We need our own incoming breaker for the low-voltage boards: a fixed three-pole air circuit breaker, 630 A, up to 690 V at 50 Hz, with overcurrent protection built in. Count on 4,000 a year. The boards are rated for faults of 80 kA at 400 V and 50 kA at 690 V, and for 50 kA over 1 s so that breakers downstream can clear first. It must meet IEC 60947-2, category B, with 12 kV impulse, and last 10,000 operations.

The operator stands at the closed cabinet door. Hot gas must not come his way, the front must be IP30, and he must see whether the breaker is open or closed. It has to close equally hard whoever works it, even onto a fault, and it must always be free to open. It opens if the 230 V control supply fails, and takes remote open and close commands. A close command left standing must not close it again after a trip, and after a fault trip it stays blocked until someone resets it at the front. On the 230 V supply it must be ready to close again within 7 s. If that drive fails, one person must manage by hand, in at most ten pulls of 150 N.

At rest it may be 420 mm wide, 450 high and 420 deep, terminals included, and weigh 50 kg; it is hoisted in from above. It stands on four M10 bolts, 340 mm apart across and 150 front to back. Our busbars meet it at the rear on horizontal bar ends 50 x 10 to DIN 43673, pitch 95, with their middles 96 and 208 above the mounting face. The front passes a door cut-out of 300 x 265 and must stand at least 30 mm through it. The earth lug takes an M10 bolt. Our control looms end in 47 forks, 7 mm wide, for M3 screws, at the top front.

## Design

**What the brief asks of the mechanism**

Closing must overcome the contact and opening springs, about 9 J, and the force of an 80 kA fault, which I estimate at 20 J. That makes 29 J, at a speed the operator cannot influence.

**Design decisions**

1. **Store the closing energy in a spring.** One pull of 150 N over 40° at a radius of 0.135 m gives 14 J, so a hand cannot close it directly. A motor would need 29 J in about 60 ms, or 480 W. Two nested springs, compressed by 18 mm from 1,080 to 2,920 N, store (1,080 + 2,920)/2 x 0.018 = 36 J. A cam charges them over 200° of the camshaft, and a latch holds them just past the crest.

2. **Put the mechanism in front of the poles.** Mechanism and motor are about 200 mm wide. Beside a case of 294 mm they would make 494, and the limit is 420. In front, between two plates 98 mm apart, they fit behind the cover, with the trip unit on the left and the motor on the right.

3. **One case for three poles, split across its depth.** At a pitch of 95, chambers 84 wide leave partitions of 11 mm. Three separate pole housings would have two walls of 5.5 there. The halves are compression moulded in BMC, which withstands arcs and heat. Tongues and lapped edges lengthen the path through the joint, and ten M6 bolts clamp it.

4. **Keep earthed steel out of the chambers.** The pole shaft's arms swing in blind pockets. Only an 8 mm link of G10 laminate enters each chamber, through a slit 9.5 wide, and a shutter riding on the link covers the slit.

5. **Eight spring-loaded fingers a pole.** A single rigid contact would touch at a few spots only. Six main fingers press with 93 N each: (34 x 18 + 43 x 27)/19, from the two springs' forces and levers. Their narrowest section is about 50 mm², so 630/6/50 = 2.1 A/mm². The pivot lies 19 mm below the tip and 38 above the tail, so that the current's own field presses the tip on in a fault. Tips are silver-nickel on silver-tin oxide.

6. **Let two fingers take the arc.** Their tungsten-copper tips sit higher, touch first and part last. The arc then climbs a copper runner into a chute of 14 nickel-plated steel plates, 3.3 mm apart. The main tips open by about 32 mm.

7. **Turn the gas to the rear.** The chutes vent upwards under an insulating hood plate. A laminate screen closes the hood's front, and its rear is open.

8. **A linkage that can always fold.** The drive cam pushes a roller that is held by links to the trip latch. When the trip half-shaft turns, the latch swings and the linkage folds at any cam position. Two springs, of 63 N each open and 129 N closed, pull the poles open. A rebound catch limits their bounce.

9. **Four small solenoids on one shelf.** The undervoltage release, shunt release and trip actuator turn the trip half-shaft; the closing solenoid turns the other. The actuator's spring still gives 22 N at the end of its stroke, and 22 x 25 mm = 0.55 N m exceeds the 0.42 N m estimated for the latch at 80 kA. On each lower bar a current transformer and a Rogowski coil measure for the trip unit, which fires the actuator. A pawl drops a standing close command. The reset button, once thrown out, holds the trip paddle turned.

10. **Two ways to charge.** Each handle stroke turns the camshaft by two ratchet teeth, 30°, so 200° takes seven strokes. The motor's eccentric moves it by 15° a turn.

11. **Two tiers of control terminals.** In one row, 47 ways at 9.75 mm would be 458 wide. Tiers of 24 and 23 fit the hood.

12. **Two steel side brackets** carry the feet, the earth bolt and the lifting holes, which lie over the centre of mass.

**How the pieces are made**

- *Case halves, carriers, chutes:* compression moulded BMC. It needs draft, and the case's brass inserts are moulded in.
- *Cover, buttons, trip unit housing:* injection moulded PC-ABS, with draft and even walls; the bobbins are glass-filled PBT.
- *Brackets, plates, slot guard, shelf, hood frame:* laser cut and folded steel, with reliefs at the bends of the plates and the hood frame. At 4,000 a year a blanking die is not needed.
- *Fingers, splitters, steel links, finger spacers:* blanked. There are 168,000 splitters a year.
- *Terminal bars and contact blocks:* copper, sawn and drilled, then silver plated.
- *Latches, cams, pawls, half-shafts:* case-hardened 16MnCr5; cams, pawls and half-shafts are then ground.
- *Pins:* mostly cold headed. Those in the carriers are stainless, because they sit beside the conductors. Soft wire would bend in a fault, so they are turned from 17-4PH bar and aged hard. This grade is magnetic, but the pins close no loop round a current.
- *Film on the contact flag:* white polyester, die cut, with its O as a stencil.
- *Bought:* gear motor, needle bearings, bushes, braids, switches, display, magnet, inserts, screws and clips.

**Order of assembly**

1. Bolt the upper conductors with their runners into the rear case half.
2. Weld braids to lower bars and fingers, build each moving pole with its sensor, and bolt it in.
3. Thread the front half over the three links and bolt the case.
4. Fit brackets and pole shaft, and pin the links.
5. Stick the film on the contact flag, and weld the slot guard to the right plate. Stack the mechanism on its left plate, close it with the right one, add ratchets, handle and motor, and bolt it on.
6. Pin the main links and hook in the opening springs.
7. Fit trip unit, release shelf, arc screen and chutes.
8. Fit hood, earth leads, terminal block and looms, then the cover.

**Check against the brief**

| Target | Verdict |
|---|---|
| 420 x 450 x 420 mm at rest | Met: 369 over the earth bolt, 404 over the hood's screws, 378 with the reset button out |
| 50 kg | Met by estimate: 42 kg |
| Feet, bar ends, earth bolt, 47 terminals | Met as drawn: feet 340 x 150 mm apart with holes of 12; bars 50 x 10 at pitch 95, 96 and 208 high, each with two holes for M12; earth bolt M10; 24 + 23 = 47 ways with M3 screws, 9.75 - 1.5 = 8.25 mm wide for forks of 7 |
| Hoisted in from above | Only with a spreader beam wider than the hood; other slings would press on the hood's sides. The buyer must still be asked whether he can use one |
| Door cut-out 300 x 265, 30 mm through | Met: under 293 x 259, and 40 mm ahead of the terminal block |
| 630 A | Highest density 2.6 A/mm², in the main braids; temperature rise to be tested |
| 80 kA at 400 V, 50 kA at 690 V | To be tested, once the drive links are strengthened; see below |
| 50 kA for 1 s | To be tested; see below |
| 12 kV impulse; 10,000 operations | To be tested |
| IEC 60947-2, category B | Not met yet: the charge flag falls short of it, and the type tests are still to come |
| Ready within 7 s | 13.3 turns at 170 rpm = 4.7 s; to be timed under load |
| Ten pulls of 150 N | Seven pulls; 10.9 N m/0.135 m = 81 N before friction and return spring, about 110 N in all; to be measured |
| Gas away from the operator | Led rearward; to be tested |
| Closes equally hard, also onto a fault; always free to open | 36 J stored against about 29 needed; to be tested |
| Position visible | Met as drawn: the pole shaft turns a flag by 36°, and the window shows 14° of it. Its red band alone would fill the window both open and closed, so it carries a white film: open shows a red O on white, closed a white I on red |
| Charged spring visible, as IEC 60947-2 asks | Missed: the charge flag turns by only 15°, and its plain grey band of 36° fills the 14° that its window shows, both charged and discharged. Before release it needs marks that tell the two apart |
| Opens on loss of supply | 10.7 N x 25 mm = 0.27 N m against an estimated 0.15 at normal load; to be tested |
| Overcurrent protection, remote commands, no reclosing, block until reset | Provided; to be tested |
| IP30 front | Missed while the handle is pulled. At rest a guard plate, 1.5 mm behind the cover, closes what would be a gap of about 5 mm behind the top of the grip. But as the handle comes forward, the lowest 75 mm of its slot, 19 mm wide, open toward the ratchet. Before release a shield that turns with the handle must be worked out, so that no 2.5 mm rod enters at any point of the stroke; it has to clear lever and pawl, and let the cover pass over the grip |

**Weak spots that stay open in the prototype**

- In the 1 s test the braids carry 50,000/310 = 161 A/mm² if all share evenly, and heat by roughly 200 K. Whether their welds and the carriers stand this on top of the service heat must be worked out; if not, the braids need more copper.
- The undervoltage release starts with 16.4 N x 25 mm = 0.41 N m, so it cannot be relied on to trip during an 80 kA fault. The actuator must do that, and the latch's estimated 0.42 N m has to be measured before release.
- The motor needs 10.9 x 10/68 = 1.6 N m before friction. If it were connected to turn the other way, it would need 10.9 x 10/48 = 2.3, and it is rated at 2.5. Its specification must therefore fix the direction of turn, which it doesn't name yet.
- A fault may put 17 kN into a link. Its stainless pin then sees 172 MPa in shear, which soft wire would not hold. Bending is worse: half the force at a lever of about 5.5 mm between link and carrier, on a section modulus of 49 mm³, gives 8,500 x 5.5/49 = 950 MPa. The pin is therefore of 17-4PH, aged to a yield strength of 1,170 MPa. That is only 1.2 times the stress, and the test at 80 kA must confirm it. The link's own eye bears 17,000/(8 x 8) = 266 MPa, more than the roughly 240 MPa that G10 stands edgewise: it needs a thicker link or larger pins, and the pressure on the carrier's BMC must be worked out with them.

Four changes required before release are not in the model yet: the shield that closes the lower part of the handle's slot during the stroke, the marks on the charge flag, the stronger drive links, and the direction of turn in the gear motor's specification.

design.py (build123d, millimetres) builds the pieces and their assembly, and ends with product, the parts list, where each made piece names the folder of its shop programs. Its other words: bodies: what moves as one, the first standing still; joins: how the copies of a body hold; joints: a tree, each at 0 in the pose drawn; stops: copies that meet at the end of a range; loops: pins that close a linkage; followers: pushed along until they touch; springs: their two ends; order: each copy with the way it comes from, and how far; show: about six seconds of the product at work; stands: false if it is held, hung or bolted down; mounted: what a wall, door or bench holds; pushed: stays until it is moved on; slings: cloth or cord fast to two bodies; bends: pressed aside as the other moves; limbs: a latch, tab or flap that bends as part of its piece; yearly: how many are made in a year; spec: the ratings, loads, sizes and flows of such a product; drives: what moves each axis; tools: tool points with their payload; harnesses: wires and cables with their ends, holds and runs, cut to length. Part 1 of 7:

FILE: design.py
"""Fixed three-pole air circuit breaker, 2000 A frame, 630 A: open, discharged, without control power."""

from math import acos, asin, atan2, cos, degrees, dist, radians, sin, sqrt, tan

from build123d import *


# ---------------------------------------------------------------- Plane geometry
# Places in the mechanism and the poles are (y, z); angles turn from +y to +z.


def polar(radius, angle, centre=(0, 0)):
    return (centre[0] + radius * cos(radians(angle)), centre[1] + radius * sin(radians(angle)))


def heading(a, b):
    return degrees(atan2(b[1] - a[1], b[0] - a[0]))


def turned(point, angle, centre=(0, 0)):
    return polar(dist(point, centre), heading(centre, point) + angle, centre)


def seen_from(centre, point):
    return (point[0] - centre[0], point[1] - centre[1])


def angle_at(centre, a, b):
    return (heading(centre, b) - heading(centre, a) + 180) % 360 - 180


def meet(a, reach_a, b, reach_b, side):
    """Where two links from a and b meet: left (1) or right (-1) of the line from a to b."""
    span = dist(a, b)
    spread = degrees(acos((reach_a**2 + span**2 - reach_b**2) / (2 * reach_a * span)))
    return polar(reach_a, heading(a, b) + side * spread, a)


def row(count, pitch, middle=0):
    return [middle + (k - (count - 1) / 2) * pitch for k in range(count)]


def about(middle, width):
    return (middle - width / 2, middle + width / 2)


def grown(span, by):
    return (span[0] - by, span[1] + by)


# ---------------------------------------------------------------- General sizes
RATED_AMPS, HERTZ = 630, 50
SIDES = (-1, 1)
DRAFT, DEEP_DRAFT = 0.5, 1  # degrees, on mouldings
BLEND, FLOOR_BLEND = 0.6, 1  # radii of a moulding's inside corners: at ribs, and round a floor
SHUT_OFF = 3  # degrees, at openings where a mould's halves slide onto each other
PLAY = 0.2  # between plates that turn side by side
FIT, CLOSE_FIT = 0.06, 0.03  # off a pin or shaft that runs in a reamed hole, and in a wrapped bush
LEAD_IN = 0.4  # on a shoulder that pieces are pushed over
PRESS = 0.03  # on a shaft that is pressed in
DOWEL_PRESS = 0.02  # off a hole that a dowel is pressed into
GROUND_OFF = 0.2  # off the thickness of a hardened plate that is ground flat
CLEAR = {3: 3.4, 4: 4.5, 5: 5.5, 6: 6.6, 8: 9, 10: 11}  # clearance holes
PITCH = {3: 0.5, 4: 0.7, 5: 0.8, 6: 1, 8: 1.25, 10: 1.5}
CLIP = {4: (9, 0.7), 5: (11, 0.7), 7: (14, 0.9), 9: (18.5, 1.1)}  # DIN 6799, by groove: outside, thickness
INSERT, SHAFT_INSERT, INSERT_TIP = (8.5, 10), (10, 16), 2  # M6 brass inserts, moulded into the case: diameter, length; room behind them
INSERT_WAIST = (1.5, (3, 6))  # off the diameter, and span, of the groove that the compound fills
POST_STUD, POST_RELIEF = 10, (4.6, 2)  # of the posts that are screwed into them
WASHER = {6: (6.4, 12, 1.6), 10: (10.5, 20, 2)}  # ISO 7089: bore, outside, thickness
CONICAL = (6.4, 14, 1.5)  # DIN 6796, M6, pressed flat; it keeps the bolted conductors tight
SERRATED = {3: (3.2, 6, 0.4), 6: (6.4, 11, 0.7), 8: (8.4, 15, 0.8)}  # DIN 6798 A
CLINCH, CLINCH_SHANK = {3: (4.2, 6.3, 1.5), 5: (6.4, 8.7, 2)}, 0.9  # self-clinching nuts: shank, body, its height
HOOK_GROOVE = (1.2, 2.4)  # depth and width, for the loop of a tension spring
HOOK_HOLE = 2  # takes the end of a torsion spring

# ---------------------------------------------------------------- Case
POLES = row(3, 95)
CASE_FRONT, CASE_SPLIT, CASE_BACK = 80, 155, 219
CASE_X, CASE_Z = about(0, 294), (18, 332)
SEAT_X = 153  # side bosses for the brackets and the hood
SEAT_Z, SEAT_W = 334, 92  # the flat top, on which the flange of each arc chute seals
CHAMBER_W, CHAMBER_Y, CHAMBER_FLOOR = 84, (95, 205), 42
NICHE_Y, NICHE_Z, NICHE_WALL = 124, (44, 99), 6  # hollows low in the front; the middle one takes the closing spring
NICHES_X = [(-137, -84), (-78, 57), (63, 137)]
LEDGE_Y, LEDGE_Z = 176, 66  # step in the rear half that carries the pivot bracket
LEDGE_WALL, CHEEK_Y, CHEEK_Z = 14, 168, 74  # the cheeks hold the bracket sideways
ARM_POCKETS, ARM_POCKET_Z = (26, 34, 26), (118, 173)  # blind, for the earthed arms: widths, of which the middle one clears the crank pin
ARM_POCKET_Y, ARM_POCKET_WALL = 100.5, 4
LINK_SLIT, LINK_SLIT_Z = 9.5, (125.5, 163.5)  # in a pocket's floor
SHUTTER_Y, SHUTTER_T, SHUTTER_W, SHUTTER_Z = ARM_POCKET_Y + ARM_POCKET_WALL, 1.5, 18, (108.5, 165.5)  # rides on the drive link and covers the slit
SHUTTER_GUIDE_W, SHUTTER_GUIDE_T, SHUTTER_GUIDE_Z, SHUTTER_GUIDE_SUNK, SHUTTER_GAP = 26, 4, (110, 170), 1, SHUTTER_T + 0.3
PAD_W, PAD_Z, PAD_SUNK = 64, (184, 200), 2  # rubber pads on the chambers' front wall
RIB_X, RIB_Z, RIB_H, SIDE_BOLT_X = (137.3, 152.7), (30, 113, 240), 19, 146.5
PARTITIONS = row(2, 95)
SIDE_BOLTS = [(s * SIDE_BOLT_X, z) for s in SIDES for z in RIB_Z]
FLOOR_BOLTS, PARTITION_BOLTS = ([(x, z) for x in PARTITIONS] for z in (RIB_Z[0], 225))
CASE_BOLTS = SIDE_BOLTS + FLOOR_BOLTS + PARTITION_BOLTS  # through both halves, to nuts
BOLT_SEAT, BOLT_WELL, BOLT_BOSS, BOLT_SPIGOT = CASE_FRONT + 9, 13, 20, 13
LIP_T, LIP_L = 3, 10  # the outer walls lap, and so do the spigots round the partitions' bolts
TONGUE, TONGUE_Z = 4, (48, 326)
CORE_W, LOW_CORE_W, FLOOR_CORE_Z, BOSS_D = 76, 61, (23, 37), 14  # hollows under and behind the chambers; bosses in them
FRONT_PANELS = [*[(about(x, CORE_W), (226, 254)) for x in POLES], (about(0, CORE_W), (207, 219)),  # sunk between the ribs of the walls
                *[(about(x, width), (261, 312)) for x, width in zip(row(3, 93), (34, CORE_W, 34))]]
REAR_PANELS = [(about(x, CORE_W), z) for x in POLES for z in ((112, 172), (226, 312))]
# A sensor's leads leave through the rear wall, and come forward in a duct under the chamber; x from the pole's middle
SNOUT_AT, SNOUT_D, SNOUT_BORE, SNOUT_L = (34, 87), 8, 5, 6
DUCT_X, DUCT_Z, RISER_X = (33.5, 40), (26, 36), (26, 40.5)

# ---------------------------------------------------------------- Side brackets
BRACKET_T, BRACKET_L, FOOT_X = 3, 216, 181
BRACKET_EDGE = [(0, 140), (12, 151), (30, 152), (92, 203), (92, 288)]
FOOT_HOLE_X = 170
FOOT_HOLES = [(12, 12), (162, 12), (189, 9), (208, 6)]  # y, diameter; the first two take M10
BRACKET_SCREWS = [(y, z) for y in (135, 195) for z in (62, 165)]
SLING_HOLE, SLING_Y, SLING_WEB = 24, 116, 15  # over the centre of mass, so that the breaker hangs level
SLING_BEND, SLING_OUT = 238, 6  # above this height the bracket leans out, so that a shackle passes behind its web
EARTH_AT = (60, 50)

# ---------------------------------------------------------------- Hood and terminal block
HOOD_T, HOOD_L, HOOD_Z, HOOD_FLANGE = 2, 215, (340, 400), 13  # the arc chutes lift out between the flanges
HOOD_X, HOOD_SILL = SEAT_X + HOOD_T, 362
HOOD_TOP_SCREWS = [(s * 133, y) for s in SIDES for y in (26.5, 198.5)]
HOOD_SCREWS = [(y, 320) for y in (110, 195)]
CLEAT_W, CLEAT_LOW, CLEAT_Y = 24, 379, HOOD_TOP_SCREWS[1][1]  # under the plate's rear screws
CLEAT_HOLES = [(y, 387) for y in row(2, 12)]
CLEAT_SCREWS = [(CLEAT_Y + y, z) for y, z in CLEAT_HOLES]
SCREEN_T, SCREEN_LOW, SCREEN_HALF = 3, 268, 110  # between the arc chutes and the controls
WAY_PITCH, BARRIER_T = 9.75, 1.5
# count, height of the screws, y of the floor, y of the barriers' fronts
TIERS = [(24, 382.5, -17, -24), (23, 395.5, -7, -14)]
WAYS = sorted((x, floor, z) for count, z, floor, _ in TIERS for x in row(count, WAY_PITCH))  # terminals 1 to 47
TERMINAL_T, TERMINAL_W, TERMINAL_DROP = 1.5, 7, 5.8
TERMINAL_TAILS, TERMINAL_EYE = (27, 12), (1.5, 2.5)  # the tiers' tails stand 10 and 5 out of the block; the solder eye, and its place from the end
TAIL_W = 3.6  # leaves 6 between neighbouring tails
TERMINAL_COLLAR, TERMINAL_LUG = (4.5, 1.3), (0.6, 1)  # the collar round its thread; the lugs staked out of its tail's edges
BLOCK_FRONT, BLOCK_BAND, BLOCK_BOTTOM, BAND_TOP, BLOCK_WALL = -24, -22.5, 341.5, 376, 2.5
BLOCK_HALF, BAND_STEP = (TIERS[0][0] * WAY_PITCH + BARRIER_T) / 2, 366
TIER_Z, BARRIER_Z = (-9, 5.5), (-7.8, 6.3)  # from the screws
NIB_W, NIB_Z, NIB_RISE = 1.2, (4.5, BARRIER_Z[1]), 1.5  # a small rib above each screw
EAR_X, EAR_Z, EAR_T, EAR_END = 126.5, 388.5, 4, 136
EARS = [(s * EAR_X, EAR_Z) for s in SIDES]
END_POST = [(BLOCK_HALF - 0.5, BLOCK_BOTTOM), (134, BLOCK_BOTTOM), (134, 372), (131, BAND_TOP), (122, BAND_TOP), (BLOCK_HALF - 0.5, 372)]
POST_ARCH, POST_HOLE, POST_WINDOWS = (about(EAR_X, 9.6), (364.5, 373)), (8, 359), [(about(x, 4.2), (346.5, 353.5)) for x in row(2, 5.6, 127)]

# ---------------------------------------------------------------- Front cover
FACE_Y, SHOULDER_Y, COVER_WALL = -65, -10, 3
NOSE_X, NOSE_Z = about(0, 291), (34.5, 291.5)
SHOULDER_X, SHOULDER_Z = about(0, 312), (245.5, 331.5)
PANEL_X, PANEL_Z, PANEL_RISE, PANEL_ENDS = about(0, 105), (66.5, 264), 4, (0.8, 1.8)  # how far it stands out, at its crown and its ends
SEAM_Z, SEAM_W, SEAM_DEEP = (264, 283), 1, 0.6
SEAM_RAMP, NOSE_BLEND, CHANNEL_BLEND = 3.5, 2, 14  # the face falls into the seam beside the panel; blends at the nose's root and the channel's foot
BUTTON_X, BUTTON_Z, BUTTON_W, BUTTON_STROKE = 25.5, 207.5, 25, 4
BUTTON_Y, BUTTON_L = -69.5, 12
BUTTONS = [(s * BUTTON_X, BUTTON_Z) for s in SIDES]
WELL_FLOOR = BUTTON_Y + BUTTON_L + BUTTON_STROKE
GUIDE_END, ROD_D, ROD_KNURL = -45, 5, 5  # push rods and their guides
FLAG_RECESS_W, FLAG_Z, FLAG_WINDOW = 85, 163, (26, 12)
PANE_Y, PANE_T = FACE_Y + 2.5, 1
CHANNEL_X, CHANNEL_Z, CHANNEL_FLOOR = (52.5, 73), (38, 272), -45
POCKET_X, POCKET_Z = (CHANNEL_X[0], 88.5), (225, CHANNEL_Z[1])
RATCHET_GAP_Z = (55, 140)
UNIT_X, UNIT_W, UNIT_Z = -97, 50, (63, 236)  # window of the trip unit
RESET_X, RESET_Z, RESET_SIZE, RESET_Y = -98.5, 262, (13.5, 7.5), -68
COVER_SCREWS = [(s * 142, 301) for s in SIDES]
COVER_SCREW_SEAT = -5
COVER_WASHER = (5.3, 10, 0.5)  # DIN 137 A, keeps the screw tight as the cover settles
COVER_POST, COVER_THREAD = (10, CASE_FRONT - COVER_SCREW_SEAT - COVER_WALL), 12  # across flats, length
COVER_LUGS = [(s * 100, 25) for s in SIDES]
WIRE_GAP_X, WIRE_GAP_Y = about(0, 251), -6.5
LABEL_T = 0.3
RATING_LABEL = (110, 128, 59, 125)  # x, z, width, height
WIRING_LABEL = (10, 314.5, 207, 30)

# ---------------------------------------------------------------- Poles
BAR_W, BAR_T, BAR_END = 50, 10, 302
BAR_HOLE, BAR_HOLES_IN = 13, (20, 60)  # bar end 50, DIN 43673, for two M12
UPPER_Z, LOWER_Z = 208, 96
LOWER_FRONT = 154
CONTACT_Y, CONTACT_Z = 182, 197  # where the main contacts meet
TIP_T, TIP_H, TIP_CROWN = 2.5, 10, 0.5
CONTACT_W, CONTACT_BLOCK_T, CONTACT_BLOCK_H = 60, 20, 35
CONTACT_SEAT = CONTACT_Y + TIP_T + CONTACT_BLOCK_T
CONTACT_BLOCK_Z = (UPPER_Z - BAR_T / 2 - CONTACT_BLOCK_H, UPPER_Z - BAR_T / 2)
CONTACT_THREAD, CONTACT_SCREWS = 6, [(x, 184) for x in row(3, 20)]  # three diameters of thread, so that the copper outlasts the screw
RUNNER_T, RUNNER_SCREWS, ARCING_CONTACT = 3, [(s * 18, 198) for s in SIDES], (18, 10)
HORN_W, HORN_Y, HORN_Z, HORN_SLANT = 22, 196, (229, 290), (234, 252)  # of the arc runner
CARRIER_AXIS, CARRIER_SWING = (155, 72), 16
# With the breaker closed. A third of the current's path in a finger lies above its pin and two thirds below, so that a fault current's loop presses the tip on
LINK_PIN, FINGER_PIN = (142, 147), (166, 178)
CARRIER_W, CARRIER_Y, CARRIER_Z, LEG_T = 64, (135, 156), (140, 211), 3
CARRIER_HEAD, CARRIER_SLOPE, LINK_SLOT_TOP = 142, (156, 172), 174
WING_W, WING_Z = CHAMBER_W - 2, 191  # the carrier's wings lean on the chamber's walls under a fault's side force
CARRIER_CORES = [(about(x, 14), (158, 186)) for x in row(2, 36)]
FINGERS, FINGER_T, FINGER_ROCK = row(8, 7.5), 5, 9
MAIN_FINGERS, ARCING_FINGERS = FINGERS[:3] + FINGERS[5:], FINGERS[3:5]
FINGER_BACK, FINGER_FACE, FINGER_TOP, TOE_Z, TOE_H = 164.5, CONTACT_Y - TIP_T, 211, 225, 14
FINGER_TAIL, FINGER_HEEL = ((162.5, 140), (172.5, 140)), (154, 146)  # the heel rests on the carrier's back
CONTACT_SPRINGS, SPRING_POCKET_Y = [(x, z) for x in FINGERS for z in (196, 205)], 146
FINGER_PITCH = FINGERS[1] - FINGERS[0]
FINS, FIN_T = row(len(FINGERS) + 1, FINGER_PITCH), 2
FIN_Z, FIN_Y = (193, 209), 168  # the comb parts the springs, and stands clear of the fingers
# Fingers and spacers make a solid stack, which bears their pull on each other in a fault: 2.2 kN, 6 MPa
STACK_Z, STACK_Y, STACK_GAP = (150, 187), 174, FINGERS[-1] - FINGERS[0] + FINGER_T + 0.5
SHIELD_T = 0.25
BRAID_T, BRAID_W, BRAID_BOW, ARCING_BRAID_W, ARCING_BRAID_END = 8, 57, (127, 115), 12, 163
PIVOT_W, PIVOT_Y, PIVOT_Z = CARRIER_W - 2 * PLAY, (146, LEDGE_Y), (45, LOWER_Z - BAR_T / 2)
PIVOT_SCREWS, PIVOT_THREAD, PIVOT_BUSH = [(x, 52) for x in row(3, 24)], 17, (8, 10, 8)
BAR_THREAD, BAR_SCREWS, BAR_SINK = 8, [(s * 12, 166) for s in SIDES], 17.92  # in shear, and without current: tightened to 6 N m only, for the copper's sake
SENSOR_L, SENSOR_WINDOW, SENSOR_BUILD, SENSOR_WALL = 28.8, (51, 11), 15, 1.5
SENSOR_WINDING = (2000, 0.355)  # turns, wire
SENSOR_CORE_L, SENSOR_WINDING_END = 14, 20.5  # the iron core supplies the trip unit, and measures to 5 kA
AIR_WINDING, AIR_COIL, AIR_COIL_L, AIR_BUILD = (1500, 0.125), (3, 12), 5.2, 0.6  # the Rogowski coil measures beyond: 0.13 V a kA
AIR_AMPS = 0.001
CHUTE_W, CHUTE_Y, CHUTE_BOTTOM, CHUTE_WALL, CHUTE_EAR = 82, (96, 204), 238, 3, 4
CHUTE_SCREWS = (87.5, 212)
SPLITTER_PITCH, SPLITTER_T, SPLITTER_W, SPLITTER_Z = 6.3, 3, 74, (246, 320)
SPLITTER_V, SPLITTER_SLIT = (50, 26), (4, 36)  # width, height
SPLITTERS = row(14, SPLITTER_PITCH, 151)
FRONT_RUNNER_Y = SPLITTERS[0] - SPLITTER_PITCH
BAFFLE_T, LID_T = 4, 6
VENTS_X, VENT_SIZE = row(2, 35), (31, SPLITTER_PITCH - SPLITTER_T)
SPLITTER_GAPS = [y + SPLITTER_PITCH / 2 for y in (FRONT_RUNNER_Y, *SPLITTERS)]

# ---------------------------------------------------------------- Pole shaft
POLE_AXIS, POLE_D, JOURNAL_D = (55, 165), 25, 16
FRAME_X = (-56, 42)  # between the plates of the mechanism
ARM_R, ARM_HUB, DRIVE_LINK_L = 36, 18, 53  # closed, the arm stands 4 degrees short of dead centre, and little of a fault's force reaches the latch
CRANK_PIN, TAIL_PIN = polar(32, -29.5), polar(28, 221)  # on an arm whose link pin lies at 0 degrees
LINK_T, CORE_T, PIN_D, EYE_R = 4, 8, 8, 9  # side links, the plates between them, their pins and eyes
PIN_HEAD, PIN_GROOVE = (11, 1.5), 7
FINGER_BORE = PIN_D + 0.2  # loose, so that each finger finds its own seat
INNER_X = CORE_T / 2 + PLAY
OUTER_X = INNER_X + LINK_T + PLAY
SHORT_GRIP, LONG_GRIP = 2 * (INNER_X + LINK_T) + PLAY, 2 * (OUTER_X + LINK_T) + PLAY
CARRIER_GRIP = CARRIER_W + 2 * LEG_T + PLAY
# The shaft turns in its two end bushes alone. Two stays stand 0.4 clear of it, and hold it when a fault puts 17 kN into a link
BEARING_X, BEARING_T, BEARING_R, BEARING_EARS = 130, 12, 19.5, 50
STAYS_X, STAY_T, STAY_R, STAY_EARS, STAY_BORE = grown(FRAME_X, -8.5), 10, 22, 55, 25.8
FOOT_Y, FOOT_BOSS, BEARING_FOOT, STAY_FOOT = 72, (16, 20), 14, 8  # all four stand with milled feet on bosses of the case
BEARING_SCREWS = [(x, z) for x in row(2, 2 * BEARING_X + BEARING_T) for z in row(2, BEARING_EARS, POLE_AXIS[1])]
STAY_SCREWS = [(x, z) for x in STAYS_X for z in row(2, STAY_EARS, POLE_AXIS[1])]
FOOT_SCREWS = BEARING_SCREWS + STAY_SCREWS
OPENING_X, OPENING_D, OPENING_WIRE = 121, 14, 2
ANCHOR_T, ANCHOR_W, ANCHOR_Z, ANCHOR_SCREW_Z = 3, 18, (255, 281), 265
ANCHOR_BRIDGE, ANCHOR_EYE = about(56, 5), 6  # the spring's hook hangs on the bridge before the eye
BUFFER_D, BUFFER_BORE, BUFFER_L = 28, 11.6, 24
LINK_PIN_OPEN = turned(LINK_PIN, CARRIER_SWING, CARRIER_AXIS)
FINGER_PIN_OPEN = turned(FINGER_PIN, CARRIER_SWING, CARRIER_AXIS)
ARM_PIN = meet(POLE_AXIS, ARM_R, LINK_PIN_OPEN, DRIVE_LINK_L, -1)
ARM_OPEN = heading(POLE_AXIS, ARM_PIN)
POLE_SWING = angle_at(POLE_AXIS, ARM_PIN, meet(POLE_AXIS, ARM_R, LINK_PIN, DRIVE_LINK_L, -1))


def on_arm(point, closed_by=0):
    return polar(dist(point, (0, 0)), heading((0, 0), point) + ARM_OPEN + closed_by, POLE_AXIS)


CRANK_OPEN, TAIL_OPEN = on_arm(CRANK_PIN), on_arm(TAIL_PIN)
HOOK_R = (OPENING_D - OPENING_WIRE) / 2
UPPER_HOOK = meet((ANCHOR_BRIDGE[0], ANCHOR_Z[1]), HOOK_R - OPENING_WIRE / 2, (ANCHOR_BRIDGE[1], ANCHOR_Z[1]), HOOK_R - OPENING_WIRE / 2, -1)
OPENING_WAY = heading(TAIL_OPEN, UPPER_HOOK)
OPENING_START = polar(HOOK_GROOVE[0] - (PIN_D - FIT + OPENING_WIRE) / 2, OPENING_WAY, TAIL_OPEN)
OPENING_L = dist(OPENING_START, UPPER_HOOK) + HOOK_R
ANCHOR_SCREWS = [(s * OPENING_X, ANCHOR_SCREW_Z) for s in SIDES]

# ---------------------------------------------------------------- Mechanism
PLATE_T, FRAME_FRONT, FRAME_Z = 4, -48, (40, 232)
FRAME_W = FRAME_X[1] - FRAME_X[0]
FRAME_OUT = grown(FRAME_X, PLATE_T)
FRAME_FLANGE, FLANGES_Z = 22, ((124, 150), (196, 230))
FRAME_SCREWS = [(x, z) for x in grown(FRAME_OUT, 13) for z in (137, 212)]
CAM_AXIS, LATCH_AXIS, ROCKER_AXIS, SEAT_AXIS = (-26, 90), (-8, 162), (2.5, 50), (112, 72)
TRIP_AXIS, CLOSE_AXIS = (-22, 224), (4, 224)
STOP_ROD, TIE_ROD = (12, 140), (68, 107)
BUFFER_ROD = (TAIL_OPEN[0], TAIL_OPEN[1] + EYE_R + BUFFER_D / 2)
SPACERS = [STOP_ROD, TIE_ROD, BUFFER_ROD, SEAT_AXIS]
PILLARS = [LATCH_AXIS, ROCKER_AXIS, TIE_ROD]
CROSS_SHAFTS = [LATCH_AXIS, ROCKER_AXIS, *SPACERS]
CROSS_D, SPIGOT_L, SPIGOT_THREAD, SPIGOT_HOLE = 12, 12, 10, 8.1
BUSH_D, END_BUSH_D, BUSH_FLANGE, BUSH_L = 22, 18, 3, 12
CAM_JOURNAL, HOUSING_D, HOUSING_FLANGE = 15.99, 25, 28  # the camshaft runs in two HK 1612, each in a housing
HOUSING_BORE = 21.98  # N6
SLEEVE_BORE, SLEEVE_D, SLEEVE_BUSH_D = JOURNAL_D - FIT - PRESS, 20, 24  # journal and bush of the motor lever
CAM_T, CRANK_T = 6 - GROUND_OFF, LINK_T - GROUND_OFF
CAM_PITCH, CAM_SEAT, RATCHET_SEAT, CAM_END_D = 35.5, (20, 17), (16, 13), 12  # seats: diameter, across flats
CAMS_X = row(3, CAM_PITCH)  # charging cam, drive cam, stop disc
ROLLER_R, ROLLER_CUP, COLLAR_D, SPACER_BORE = 10, 12, 24, 21
ROLLER_BORE = ROLLER_CUP - PRESS  # for an HN 0808
JIG_HOLE_R, JIG_HOLE_SPREAD = 19, 60  # two holes by which a cam is held for milling
CREST, CHARGED = 200, 215  # turn of the camshaft at the charging cam's crest, and at the close latch
CHARGE_LOW, CHARGE_LIFT, CHARGE_EASE, ROCKER_L = 25, 18, 0.05, 36
SPRING_START, CLOSING_D, CLOSING_PRELOAD, GUIDE_D, GUIDE_WASHER_T = 18.5, 39, 10.5, SHORT_GRIP - PLAY, 4
FORK_ENDS, FORK_COLLAR = (-7, 40), (22, 2.5)  # from the rocker's pin; diameter and thickness
SEAT_HEAD, SEAT_L = (-12, (FIT - CROSS_D) / 2), 50  # from the rear cross shaft
SEAT_PIN = (4, 16)
SEAT_PINS = [(s * 9, s * (CROSS_D + PLAY + SEAT_PIN[0]) / 2) for s in SIDES]
GUIDE_SCREW, GUIDE_SCREW_THREAD, GUIDE_SCREW_HEAD = (8, 40), (6, 11), (13, 5.5)  # ISO 7379: diameter, length
MAIN_LINK_L, CURVED_LINK_L, LATCH_ARM, LATCH_SET = 75.5, 78, 37, 200
DRIVE_RISE = (CHARGED + 3, 354)
STOP_R, STOP_ANGLE, NOSE_ANGLE, PROP_SWING = 24, 5, 77, 12
DISC_R, DISC_NOTCH = 32, 18
FLAG_R, FLAG_W, FLAG_HUB, FLAG_TAIL, FLAG_TIP = 50, 28, 17, 60, 2
POSITION_FILM, POSITION_BAR, POSITION_RING = (170, 198, 224), 4, (9.5, 5.5, 1)  # angles of the white field and of the bar below it; the bar's width; the O: outside, inside, bridges
HALF_D, HALF_JOURNAL, HALF_SWING, HALF_NOTCH, HALF_FLAT = 10, 5.99, 16, 17, 4
NEEDLE_D, NEEDLE_L = 10, 6  # HK 0606; the trip half-shaft turns under 0.15 N m, and under 0.42 N m at 80 kA
NEEDLE_SEAT = NEEDLE_D - PRESS  # journals h6, needles F8
LATCH_GAP, LATCH_RAMP = 0.4, 1  # between a latch's tip and the axis of its half-shaft; fall of the tip toward its rear
PADDLE_T, PADDLE_BEND, PADDLE_Z, PADDLE_HEAD = 2, 1, (-22, 32), 17
TRIP_SCREWS, TRIP_LIP = (-42, -22), 5  # the lip on the trip paddle's foot ends so far behind its shaft
SETTING_THREAD, SETTING_L, SETTING_OUT = 3, 8, 1.5  # the screw that sets how deep the trip latch bites, and how far it stands out of the paddle
SETTING_AT = (sum(TRIP_SCREWS) / 2, 9.5)
CLOSE_FACE, CLOSE_BLADE_X, CLOSE_EARS, CLOSE_EYE = 10, (4, 26.5), (-16.2, 19), 7.5  # the close paddle swings freely, so far before its shaft
CLOSE_STOP, TOE_R = HALF_SWING + 2, 3  # until a toe on its ear meets the shelf
PROP_X, CONTACT_FLAG_X, CRANK_X = (27.3, 31.3), (-36.5, -21.5), about(-21.4, CRANK_T)
CLOSE_CLIPS = [CRANK_X[0] - 0.95, CLOSE_EARS[0] - 1.05, CLOSE_EARS[1] + 0.1]
# axis, where it is cut to a D, the flat for its paddle or crank, the paddle's screws
TRIP_SHAFT = (TRIP_AXIS, about(0, CORE_T + 2), grown(TRIP_SCREWS, 8.7), TRIP_SCREWS)
CLOSE_SHAFT = (CLOSE_AXIS, grown(PROP_X, 1), (FRAME_X[0] - 1, CRANK_X[1]), ())
CHARGE_FLAG_X = (PROP_X[1] + PLAY, FRAME_X[1] - PLAY)
CONTACT_FLAG_WEB, CHARGE_FLAG_WEB = (CONTACT_FLAG_X[1] - 3, CONTACT_FLAG_X[1]), about(CAMS_X[2] + 1, 3)
CHARGE_FLAG_FACE = (153, 189)
LIMIT_AT = (28, 121)
MICRO_SIZE, MICRO_HOLES, MICRO_PLUNGER, MICRO_PRESSED = (27.8, 15.9, 10.3), [(-11.1, 5.15), (11.1, -5.15)], (6.3, 10.75), 1.8  # V3
MICRO_COMMON, MICRO_CONTACTS = -9, (-1.5, 4.5)  # its tabs: along the base, and up the end


def charge_roller(turn):
    """The rocker's roller after the camshaft has turned so far: the spring takes and gives its energy at an even torque, with eased ends."""
    share, ease = turn / CREST if turn <= CREST else (360 - turn) / (360 - CREST), CHARGE_EASE
    stored = (share - ease / 2 + (max(ease - share, 0) ** 2 - max(share - 1 + ease, 0) ** 2) / (2 * ease)) / (1 - ease)
    lift = sqrt(CLOSING_PRELOAD**2 + stored * CHARGE_LIFT * (CHARGE_LIFT + 2 * CLOSING_PRELOAD)) - CLOSING_PRELOAD
    return meet(CAM_AXIS, CHARGE_LOW + lift, ROCKER_AXIS, ROCKER_L, 1)


def drive_roller(turn):
    """The latched drive roller on the closing stroke: fast at first, slow while the contact springs are loaded."""
    share = min(max((turn - DRIVE_RISE[0]) / (DRIVE_RISE[1] - DRIVE_RISE[0]), 0), 1)
    crank = on_arm(CRANK_PIN, POLE_SWING * (1 - (1 - share) ** 2))
    return meet(LATCH_PIN_SET, CURVED_LINK_L, crank, MAIN_LINK_L, -1)


def latch_tooth(shaft, width=6):
    """Rear and front corner of a latch's tip, from the latch shaft. The front one bears on the half-shaft; the ramp turns that aside as the latch resets."""
    reach = dist(LATCH_AXIS, shaft) - LATCH_GAP
    front = seen_from(LATCH_AXIS, meet(LATCH_AXIS, reach, shaft, HALF_D / 2, -1))
    return polar(reach - LATCH_RAMP, heading((0, 0), front) - degrees(width / reach)), front


def paddle_at(height, face):
    """Where a fully turned paddle's face lies, in y from its shaft (negative: before it), at a height above the shaft."""
    return -(face + height * sin(radians(HALF_SWING))) / cos(radians(HALF_SWING))


LATCH_PIN_SET = polar(LATCH_ARM, LATCH_SET, LATCH_AXIS)
ROCKER_PIN = charge_roller(0)
ROCKER_SWING = angle_at(ROCKER_AXIS, ROCKER_PIN, charge_roller(CREST))
GUIDE_L = dist(ROCKER_PIN, SEAT_AXIS)
CLOSING_L = GUIDE_L - SPRING_START + SEAT_HEAD[0]
CLOSING_WAY = heading(ROCKER_PIN, SEAT_AXIS)
SEAT_FLOOR = round(FORK_ENDS[1] + GUIDE_SCREW[1] - PLAY - GUIDE_L, 1)  # out of the mechanism the screw's head rests here, and keeps the springs compressed
SEAT_NECK, SEAT_BORE = GUIDE_SCREW[0] + 0.1, GUIDE_SCREW_HEAD[0] + 0.5
CLOSING_ENDS = [polar(SPRING_START + length, CLOSING_WAY, ROCKER_PIN) for length in (0, CLOSING_L)]
DWELL_R = dist(CAM_AXIS, drive_roller(360)) - ROLLER_R
ROLLER_PIN = meet(CAM_AXIS, DWELL_R + ROLLER_R, CRANK_OPEN, MAIN_LINK_L, -1)
LATCH_PIN = meet(LATCH_AXIS, LATCH_ARM, ROLLER_PIN, CURVED_LINK_L, -1)
LATCH_SWING = angle_at(LATCH_AXIS, LATCH_PIN_SET, LATCH_PIN)
STOP_PIN = polar(STOP_R, STOP_ANGLE - CHARGED, CAM_AXIS)
STOP_ROLLER_X = CAMS_X[2] - CAM_T / 2 - PLAY - CORE_T
LONG_PINS = [(CAMS_X[0], 1, ROCKER_PIN), (0, 1, ROLLER_PIN), (0, -1, CRANK_OPEN)]  # middle, way, place
FLAG_FOOT = meet(LATCH_AXIS, FLAG_TAIL, CAM_AXIS, DISC_R + FLAG_TIP, -1)
FLAG_FOOT_DOWN = meet(LATCH_AXIS, FLAG_TAIL, CAM_AXIS, DISC_NOTCH + FLAG_TIP, -1)
FLAG_FINGER = seen_from(LATCH_AXIS, (LIMIT_AT[0] + MICRO_PLUNGER[0], LIMIT_AT[1] + MICRO_PLUNGER[1] - MICRO_PRESSED))
FLAG_SWING = angle_at(LATCH_AXIS, FLAG_FOOT, FLAG_FOOT_DOWN)
CONTACT_FLAG_SWING = angle_at(LATCH_AXIS, TAIL_OPEN, on_arm(TAIL_PIN, POLE_SWING))

# ---------------------------------------------------------------- Rebound catch
# A hook on the buffer's rod drops under a tooth of the pole shaft as the poles reach their pads, and leaves them 6 degrees to bounce in.
# The close latch, swinging aside, lifts it out before the drive cam has used these up.
SECTOR_R, SECTOR_ROOT, SECTOR_CAUGHT, REBOUND = 30, 26, 178, 6
HOOK_X, HOOK_PIN_SIZE, HOOK_WINDOW, HOOK_SWING = PROP_X[0] - 0.3 - CORE_T, (4, 12), 10, 13
HOOK_SPACER = (13, 16)
HOOK_PIN_AT = polar(30.5, heading(LATCH_AXIS, BUFFER_ROD), LATCH_AXIS)

# ---------------------------------------------------------------- Anti-pumping latch, seen from the close half-shaft
# The close paddle turns its half-shaft through a pawl and a crank with one tooth. Closed poles, an uncharged spring or a turned trip shaft lift the pawl:
# the half-shaft springs back, and the pawl rides on the crank's rim until the close command is taken away.
CRANK_ROOT, CRANK_RIM, CRANK_DWELL = 14.5, 17, CLOSE_STOP + 2
PUMP_PIVOT, PUMP_L, PUMP_GAP, PUMP_LIFT = polar(20, -62), 15, 0.3, 12
PUMP_RAKE = 0.3  # the tooth's face leans back so far, within the angle of friction, so that the loaded pawl lifts out lightly
PUMP_RIVET = (5, 7, 1)  # shank, and diameter and height of the upset head
PUMP_WAY = heading(PUMP_PIVOT, meet((0, 0), CRANK_ROOT, PUMP_PIVOT, PUMP_L, 1)) - PUMP_LIFT  # as drawn, lifted by the trip paddle's lip
PUMP_TAIL_R = dist(turned((TRIP_LIP, PADDLE_Z[0] + PADDLE_T), HALF_SWING), seen_from(TRIP_AXIS, CLOSE_AXIS))
PUMP_PAWL = ((CLOSE_AXIS[0] + PUMP_PIVOT[0], CLOSE_AXIS[1] + PUMP_PIVOT[1]), PUMP_WAY)
READY_X, READY_R, READY_W, READY_RIB = (CONTACT_FLAG_X[1] + PLAY, 15.5), 44, 10, 41  # the ready lever lies on a rib of the charge flag
READY_WAY = CHARGE_FLAG_FACE[0] + DEEP_DRAFT * (CHARGE_FLAG_WEB[0] - READY_X[1]) / READY_R
READY_REACH, READY_TIP, READY_BORE = 38, 2.5, CROSS_D + 0.1

# ---------------------------------------------------------------- Charging drive
GRIP_X, GRIP_Y, GRIP_TOP, GRIP_WALL, GRIP_RIBS_Z = (53.5, 72), (-64, -42), 262, 2.2, 100.5
GRIP_GROOVES, GRIP_GROOVE_W, GRIP_GROOVE_DEEP = row(5, 3, (GRIP_X[1] - GRIP_X[0]) / 2), 1.3, 0.7
GRIP_SCREWS, GRIP_SUNK, GRIP_SINK, GRIP_BEVEL = [(-53, 180), (-53, 210)], 0.1, 8.96, 12
GRIP_BOX, GRIP_RIB = 10, 1.2  # a box of ribs round each screw
GRIP_HOLES = [(*seen_from(CAM_AXIS, screw), GRIP_X[1] - GRIP_X[0] - GRIP_SUNK) for screw in GRIP_SCREWS]
# Behind the cover's slot for the grip: 1.5 behind the cover's channel, 1 behind the grip at rest
SLOT_GUARD_T, SLOT_GUARD_Y, SLOT_GUARD_X, SLOT_GUARD_Z = 2, CHANNEL_FLOOR + 4, (FRAME_OUT[1] + 4.5, 77), (132, GRIP_TOP + 4)
SLOT_GUARD_TAB = (-20, (142, 188))  # rear end and height of its tab on the right plate
# Ratchets
RATCHET_R, RATCHET_ROOT, TOOTH, FIRST_TOOTH, TOOTHLESS = 27, 23.5, 15, 57, (9, 10, 11)
PAWL_TIP = 0.5  # radius of the pawls' tips and of the ratchets' roots
PAWL_SHORT = 3.8  # the driving pawls rest so far short of their teeth, which shares the motor lever's overtravel between both ends of its stroke
PAWL_R, PAWL_L, PAWL_HUB, PAWL_GAP, STUD_D, STUD_COLLAR, STUD_SEAT = 36, 21, 5.5, 3.3, 6, 7.6, 8
HOLDING_R, HOLDING_L = 33.5, 23
PAWL_CLIP, PUMP_CLIP = (PAWL_GAP + thickness + 0.1 for thickness in (CAM_T, CRANK_T))
HANDLE_X = FRAME_X[1] + 2 * (BUSH_L - BUSH_FLANGE) + PLAY - PLATE_T  # left face of the handle lever
RATCHET_A = HANDLE_X + PLATE_T + PAWL_GAP
MOTOR_LEVER_X = RATCHET_A + CAM_T + PLAY + BUSH_L - BUSH_FLANGE - PLATE_T
RATCHET_B = MOTOR_LEVER_X + PLATE_T + PAWL_GAP
CAM_SHOULDERS = grown(FRAME_X, -BUSH_FLANGE - PLAY)
CAM_FLATS = [((CAMS_X[0] - CAM_T / 2, CAM_SHOULDERS[1]), CAM_SEAT), ((RATCHET_A, RATCHET_B + CAM_T), RATCHET_SEAT)]
MOTOR_PLATE_X = RATCHET_B + CAM_T + PAWL_GAP
MOTOR_X = MOTOR_PLATE_X + PLATE_T
PILLAR_L, PILLAR_THREAD = MOTOR_PLATE_X - FRAME_OUT[1], 16
HANDLE_SWING, HANDLE_STOP, HANDLE_STOP_L = 40, polar(32, -50), 55
MOTOR_AXIS, THROW, MOTOR_SHAFT, ECCENTRIC_D, ECCENTRIC_T = (32, 90), 10, (8, 7), 32, 11
MOTOR_SCREWS = [polar(22, a) for a in (0, 120, 240)]
MOTOR_WORM, MOTOR_CAN = (34, 24), 42  # the worm above the shaft and out from the flange; diameter of the can
ECCENTRIC_X = MOTOR_LEVER_X + PLATE_T + 0.8


def notch(k):
    """A ratchet's notch: where its ramp leaves the rim, its root, and the tip of its face."""
    face = FIRST_TOOTH + k * TOOTH
    return polar(RATCHET_R, face - TOOTH + 2), polar(RATCHET_ROOT, face), polar(RATCHET_R, face)


def pawl_on(k, short, radius=PAWL_R, length=PAWL_L, side=-1):
    """Pivot and direction of a pawl whose tip lies on ramp k, so far short of the root."""
    rim, root, crest = ((CAM_AXIS[0] + u, CAM_AXIS[1] + v) for u, v in notch(k))
    ramp, half = heading(root, rim), angle_at(root, rim, crest) / 2
    tip = polar(short, ramp, polar(PAWL_TIP / sin(radians(half)), ramp + half, root))
    pivot = meet(CAM_AXIS, radius, tip, length, side)
    return pivot, heading(pivot, tip)


# The holding pawl pulls, close behind the motor's: the missing notches pass it before the contacts touch, and it holds from 285 degrees on
HANDLE_PAWL, MOTOR_PAWL, HOLDING_PAWL = pawl_on(0, PAWL_SHORT), pawl_on(2, PAWL_SHORT), pawl_on(3, 0.1, HOLDING_R, HOLDING_L, 1)

# ---------------------------------------------------------------- Torsion springs
# wire, mean radius of the coil, length, first and second end seen from the axis
PAWL_SPRING = (0.6, 4.4, PAWL_GAP - 0.3, (-2, 8), (11, -6.85))
HANDLE_SPRING = (2, HOUSING_D / 2 + 2, HANDLE_X - FRAME_OUT[1] - 0.4, polar(22, 270), polar(22, 70))
HANDLE_HOOK_HOLE = HANDLE_SPRING[0] + 1.2
LATCH_SPRING = (1.6, 7.4, 8.5, polar((CROSS_D - FIT) / 2 + 0.8, 194, seen_from(LATCH_AXIS, STOP_ROD)), (0, 18))
HOOK_SPRING = (1.6, 7.4, FRAME_X[1] - HOOK_X - CORE_T - 1, (-10, -5), polar(14, 55))  # 0.4 N m: the catch drops in 3 ms
FLAG_SPRING = (0.7, 9.3, 3.1, polar(16, 225), polar(16, 330))
TRIP_SPRING = (0.8, 5.9, 4.6, (12, -6), turned((0.4 - HALF_FLAT, -14), HALF_SWING))
CLOSE_SPRING = (0.8, 5.9, 4.6, (-0.4 - CLOSE_FACE - PADDLE_T, 20), (12, -6))
CRANK_SPRING = (1.2, 6.3, CLOSE_CLIPS[0] - FRAME_X[0] - 2 * PLAY, (-9, -10), polar(12, -2))
# hand of the coil, and how far each end is bent along the axis
WINDS = {
    PAWL_SPRING: (-1, (3.5, 4.5)), HANDLE_SPRING: (1, (5, 5)), LATCH_SPRING: (1, (0, 6)), FLAG_SPRING: (1, (4, 4)),
    TRIP_SPRING: (1, (4, 6)), CLOSE_SPRING: (-1, (5, 4)), CRANK_SPRING: (1, (4.5, 5.5)), HOOK_SPRING: (1, (6, 5)),
}
HOOK_BEND, LEG_RISE, LEG_OVER = 1.25, 0.55, 4  # in wires: radius of a bent end, leg above the coil's face; a straight leg past its rest

# ---------------------------------------------------------------- Releases and auxiliary switch
SHELF_T, SHELF_X, SHELF_TOP, SHELF_BACK = 3, about(0, 2 * SCREEN_HALF), 354, CASE_FRONT - SCREEN_T
SHELF_LUG = (FRAME_OUT[1] + 14, 48)  # the stud that earths the shelf on a flange of the right plate
SHELF_Z = FRAME_Z[1] + SHELF_T
SHELF_SCREWS = [(s * 62, 284) for s in SIDES]
YOKE_T, YOKE_L, YOKE_W, COIL_AXIS = 3, 50, 26, 17
YOKE_SCREWS, YOKE_THREAD = (12, 38), 3
BOBBIN_Z, BOBBIN_D = grown((0, YOKE_L), -YOKE_T - 0.1), YOKE_W - 0.4
WINDING_Z, WINDING_D = grown(BOBBIN_Z, -1.5), (13.4, 24.5)
WINDING_L = WINDING_Z[1] - WINDING_Z[0]
RELEASE_WINDING, ACTUATOR_WINDING = (5000, 0.18), (1400, 0.335)  # turns, wire
RELEASE_OHMS, ACTUATOR_OHMS = 205, 16.5
HOLD_AMPS = 0.13  # a release's board gives its coil 0.77 A for 0.1 s, then this
RELEASE_BOARD_W, RELEASE_BOARD_Z, RELEASE_BOARD_SCREWS = 36, about(0, 62), [(-13, 26), (13, -26)]
RELEASE_BOARDS = [(x, 297) for x in row(3, RELEASE_BOARD_W + 1)]
STANDOFF = (3, 4.2, 8)  # self-clinching: thread, barrel, length
PLUNGER_D, PLUNGER_L, NOSE_D, NOSE_L, PIN_ROD_D, STROKE = 11, 30, 6, 8, 4, 8
POLE_FACE, POLE_FLANGE, POLE_POCKET = 18, 2, 5
ROD_HEAD, ROD_TIP = (8, 2), (3, 0.8)  # diameter and height of a rod's head, and of the cone on it
ROD_BUFFER = (PIN_ROD_D, 9, 4)  # takes the actuator's 0.17 J in 1.4 mm, at under 400 N
PIN_ROD_OUT = POLE_FLANGE + ROD_BUFFER[2] + ROD_HEAD[1]
MAGNET_L, POLE_WASHER_T, PLUNGER_POCKET = 2, 2, 21  # of the trip actuator
MAGNET_SEAT = POLE_FACE - POLE_WASHER_T - MAGNET_L
CONE_D, CONE_L = 10, 2  # conical poles, for the pull at the start of the stroke
CORE_KNURL = (0.5, YOKE_T)  # holds in the yoke
POCKET_D, ROD_SEAT = 7.5, 8
PLUNGER_END = POLE_FACE + STROKE + PLUNGER_L + NOSE_L
ROD_STOP = -(POLE_FACE + STROKE + POLE_FLANGE)  # where the buffer begins, from the plunger's face
COIL_Z = SHELF_Z + COIL_AXIS
COIL_RISE = COIL_Z - TRIP_AXIS[1]
# x, y of the yoke's pole end, way of its axis along y, how far the plunger is drawn in
UNDERVOLTAGE = (-42, TRIP_AXIS[0] + paddle_at(COIL_RISE - NOSE_D / 2, HALF_FLAT) + PLUNGER_END, -1, 0)
SHUNT, CLOSING = (
    (x, axis[0] + paddle_at(COIL_RISE - ROD_TIP[0] / 2, face) + STROKE + PIN_ROD_OUT, 1, 0) for x, axis, face in ((-10, TRIP_AXIS, HALF_FLAT), (24, CLOSE_AXIS, CLOSE_FACE))
)
ACTUATOR = (POLES[0], UNDERVOLTAGE[1], -1, STROKE)
SOLENOIDS = [UNDERVOLTAGE, SHUNT, CLOSING, ACTUATOR]
# The actuator's own nose strikes the trip paddle. As the poles open, two wedges on the left tail pin rise between its core and its collar, and cock it again
WEDGE_T, WEDGE_NECK, WEDGE_Z, WEDGE_TOP = 2, 5, (244, 249.5, 265.5), 284  # where the full width begins, where the ramp begins and ends
WEDGE_Y = (ACTUATOR[1] + POLE_FLANGE, ACTUATOR[1] + POLE_FLANGE + WEDGE_NECK + STROKE)
THRUST_D, THRUST_FACE, THRUST_BORE, THRUST_L, OVERTRAVEL = 16, 9, PIN_ROD_D + 0.1, 6, 0.2  # the collar; the buffer behind it takes the wedges' overtravel
# The reset button never touches the plunger: the flying collar lifts its hook, and its own spring throws it out
RESET_FOOT_Y, RESET_FOOT_T, RESET_PRESS = ACTUATOR[1] - PLUNGER_END + STROKE, 3, 0.6
RESET_ROD_AT, RESET_ROD_D, RESET_ROD_SEAT = (26, 11), 7, 5.5  # from the plunger's axis

RESET_ARM, RESET_ARM_T, RESET_BARB, RESET_LIFT = (5, 9), 2.4, 1.3, 2.4  # the hook's arm beside the axis; how far the collar lifts it
RESET_AXIS = (ACTUATOR[0] + RESET_ROD_AT[0], COIL_Z + RESET_ROD_AT[1])
RESET_LEG, RESET_ROD_END = ACTUATOR[1] + STROKE + 0.4, ACTUATOR[1] + STROKE + 0.5
ROD_START = BUTTON_Y + 2
ALARM_AT = (RESET_AXIS[0] + MICRO_PLUNGER[0], RESET_ROD_END + MICRO_PLUNGER[1] - MICRO_PRESSED)  # the latched reset button's rod presses this switch
ALARM_STANDOFF, ALARM_SCREWS = (*STANDOFF[:2], 25), [seen_from(hole, ALARM_AT) for hole in MICRO_HOLES]
ALARM_Z = FRAME_Z[1] + ALARM_STANDOFF[2]
AUX_AT, AUX_SIZE = (POLES[2] - INNER_X - LINK_T / 2, TAIL_OPEN[0]), (32, 64, 34)  # over the tail of a pole arm
AUX_STROKE, AUX_OVERTRAVEL = 8, 5
AUX_SCREWS = [(0, -22), (0, 22)]
AUX_PITCH, AUX_CHAMBER, AUX_GUIDE = 10, 15, 22
AUX_TABS = [(x, y) for y in row(4, AUX_CHAMBER) for x in row(3, AUX_PITCH)]

# ---------------------------------------------------------------- Coil springs
# wire, outside diameter, active coils, free length, fitted length
# The nested closing springs give 1,080 N discharged and 2,920 N charged: 36 J against 9 J of springs and 20 J of an 80 kA fault
CLOSING_SPRING = (6.3, CLOSING_D, 6.25, 93, CLOSING_L)  # 860 MPa
INNER_SPRING = (4.2, 25.5, 11, 97, CLOSING_L)  # 885 MPa; wound with the other hand
OPENING_SPRING = (OPENING_WIRE, OPENING_D, 32, 91, OPENING_L)  # pulls with 63 N open, 129 N closed
CONTACT_SPRING = (0.9, 5.6, 10, 20.7, FINGER_BACK - SHIELD_T - SPRING_POCKET_Y)  # 34 and 43 N closed: 93 N at a main tip
BUTTON_SPRING = (0.8, 12, 4, 19, WELL_FLOOR - ROD_START)
RETURN_SPRING = (0.5, 6.8, 10, 24, POLE_FACE + STROKE - CONE_L - POLE_POCKET)  # shunt release and closing solenoid
RELEASE_SPRING = (0.65, 6.8, 11, 34, POLE_FACE + STROKE - CONE_L - POLE_POCKET)  # undervoltage release: 11 N, and 16 N drawn in
ACTUATOR_SPRING = (0.85, 7, 18, 46, PLUNGER_POCKET)  # 32 N cocked, against the magnet's 45 N; 22 N at the end of its stroke
RESET_SEATS = (ACTUATOR[1] - YOKE_L, ACTUATOR[1] - YOKE_L - RELEASE_SPRING[-1])  # the reset button has the undervoltage release's spring: 11 N latched, 5 N out

# ---------------------------------------------------------------- Trip unit; x from its middle
UNIT_FRONT, UNIT_WALL, UNIT_GAP = -64, 2, 0.4
UNIT_SPLIT, UNIT_BACK, UNIT_BOX_Z = -46, 14, (76, 222)
UNIT_SCREWS = [(0, 70), (0, 229)]
DISPLAY_Z, DISPLAY_SIZE = 188, (40.5, 16)
LAMPS = (
    [(x, 206) for x in row(5, 8.2)]
    + [(x, 176) for x in row(4, 11)]
    + [(16, z) for z in row(4, 6, 138)]
    + [(-11, 155.5), (-16.5, 129.5), (3, 129.5), (11.5, 119.5)]
)
LAMP_D, LIGHT_PIPE_L = 2, 7.5  # a light pipe reaches from the face to each lamp on the board
KEYS, KEY_SIZE, CLEAR_KEY = [(x, z) for z in (81.5, 93.5) for x in row(4, 9.8)], (8, 7.5), (16, 155.5)
FLAP_AXIS, FLAP_W, FLAP_Z, FLAP_FRONT = (-66, 67), 46, (72.5, 113), -67.5
RATING_FIELD, RATING_RISE = (about(0, 14), about(FLAP_AXIS[1], 5)), 0.4
FLAP_SWING, FLAP_PIN, SEAL_LUG, SEAL_HOLE = 171, 1.5, (14, 104), 1.6
SEAL_AXIS = (FLAP_FRONT - 1.4, SEAL_LUG[1])
FLAP_BORE, FLAP_PIN_SEAT, FLAP_WALL, FLAP_EYE = FLAP_PIN + 0.15, FLAP_PIN - 0.1, 1.5, 1.9
CATCH_W, CATCH_T, CATCH_BARB, CATCH_PLAY, CATCH_SWING = 6, 1.2, 0.85, 0.15, 6  # the flap's snap hook
CATCH_BACK = 60  # degrees, of the barb's back
CATCH_LEDGE = UNIT_FRONT + 5  # it catches behind this ledge in the face
CATCH_WINDOW = (about(0, CATCH_W + 2.4), (FLAP_Z[1] - 2.8, FLAP_Z[1] - 0.6))  # the mould reaches the barb through it
BOARD_T, BOARD_W, BOARD_CORNER = 1.6, 42, 1
DISPLAY_BOARD_Y, DISPLAY_BOARD_Z = -55, (75, 224)
DISPLAY_BOARD_SCREWS = [(s * 16.5, z) for s in SIDES for z in (110, 218)]
POWER_BOARD_Y, POWER_BOARD_Z = 2, (81, 217)
POWER_BOARD_SCREWS = [(s * 16, z) for s in SIDES for z in (86, 212)]
MAINS_PLUG_Z, TRIP_PLUG_Z, SENSOR_PLUG_Z = 182, 154, 112  # at the power board's left edge
DISPLAY_LINK, POWER_LINK = (-8, 120), (-16, 138)  # first pins of the link between the boards
LINK_WIRES = {"+3V3": "red", "GND": "black", "SDA": "yellow", "SCL": "white", "KEYS": "grey"}
SCREW_BOSS, SCREW_PILOT, SCREW_CLEAR = 6, 2.4, 3.2  # for tapping screws 2.9
MAT_W, MAT_Z, MAT_NECK, MAT_PAD, MAT_RIB = 42, (76, 100), (5.5, 9.5), 11, 1.4  # web of the key mat
UNIT_MOUNTS, UNIT_BOSS_L = [(0, 95), (0, 190)], 6
UNIT_BRACKET_T, UNIT_BRACKET_SCREWS = 2, [(34, 78), (34, 118)]
UNIT_PLUG_GAP = ((-10, UNIT_BACK), (98, 192))  # in the case's left side: y, z
UNIT_TIES = [(UNIT_X - 35, z) for z in (78, 212)]  # bridges in the bracket: x, z

# ---------------------------------------------------------------- Ways of the wiring
BOND_THREAD, BOND_STUD_L, LUG_T = 6, 15, 0.8  # self-clinching studs and ring lugs of the earth leads
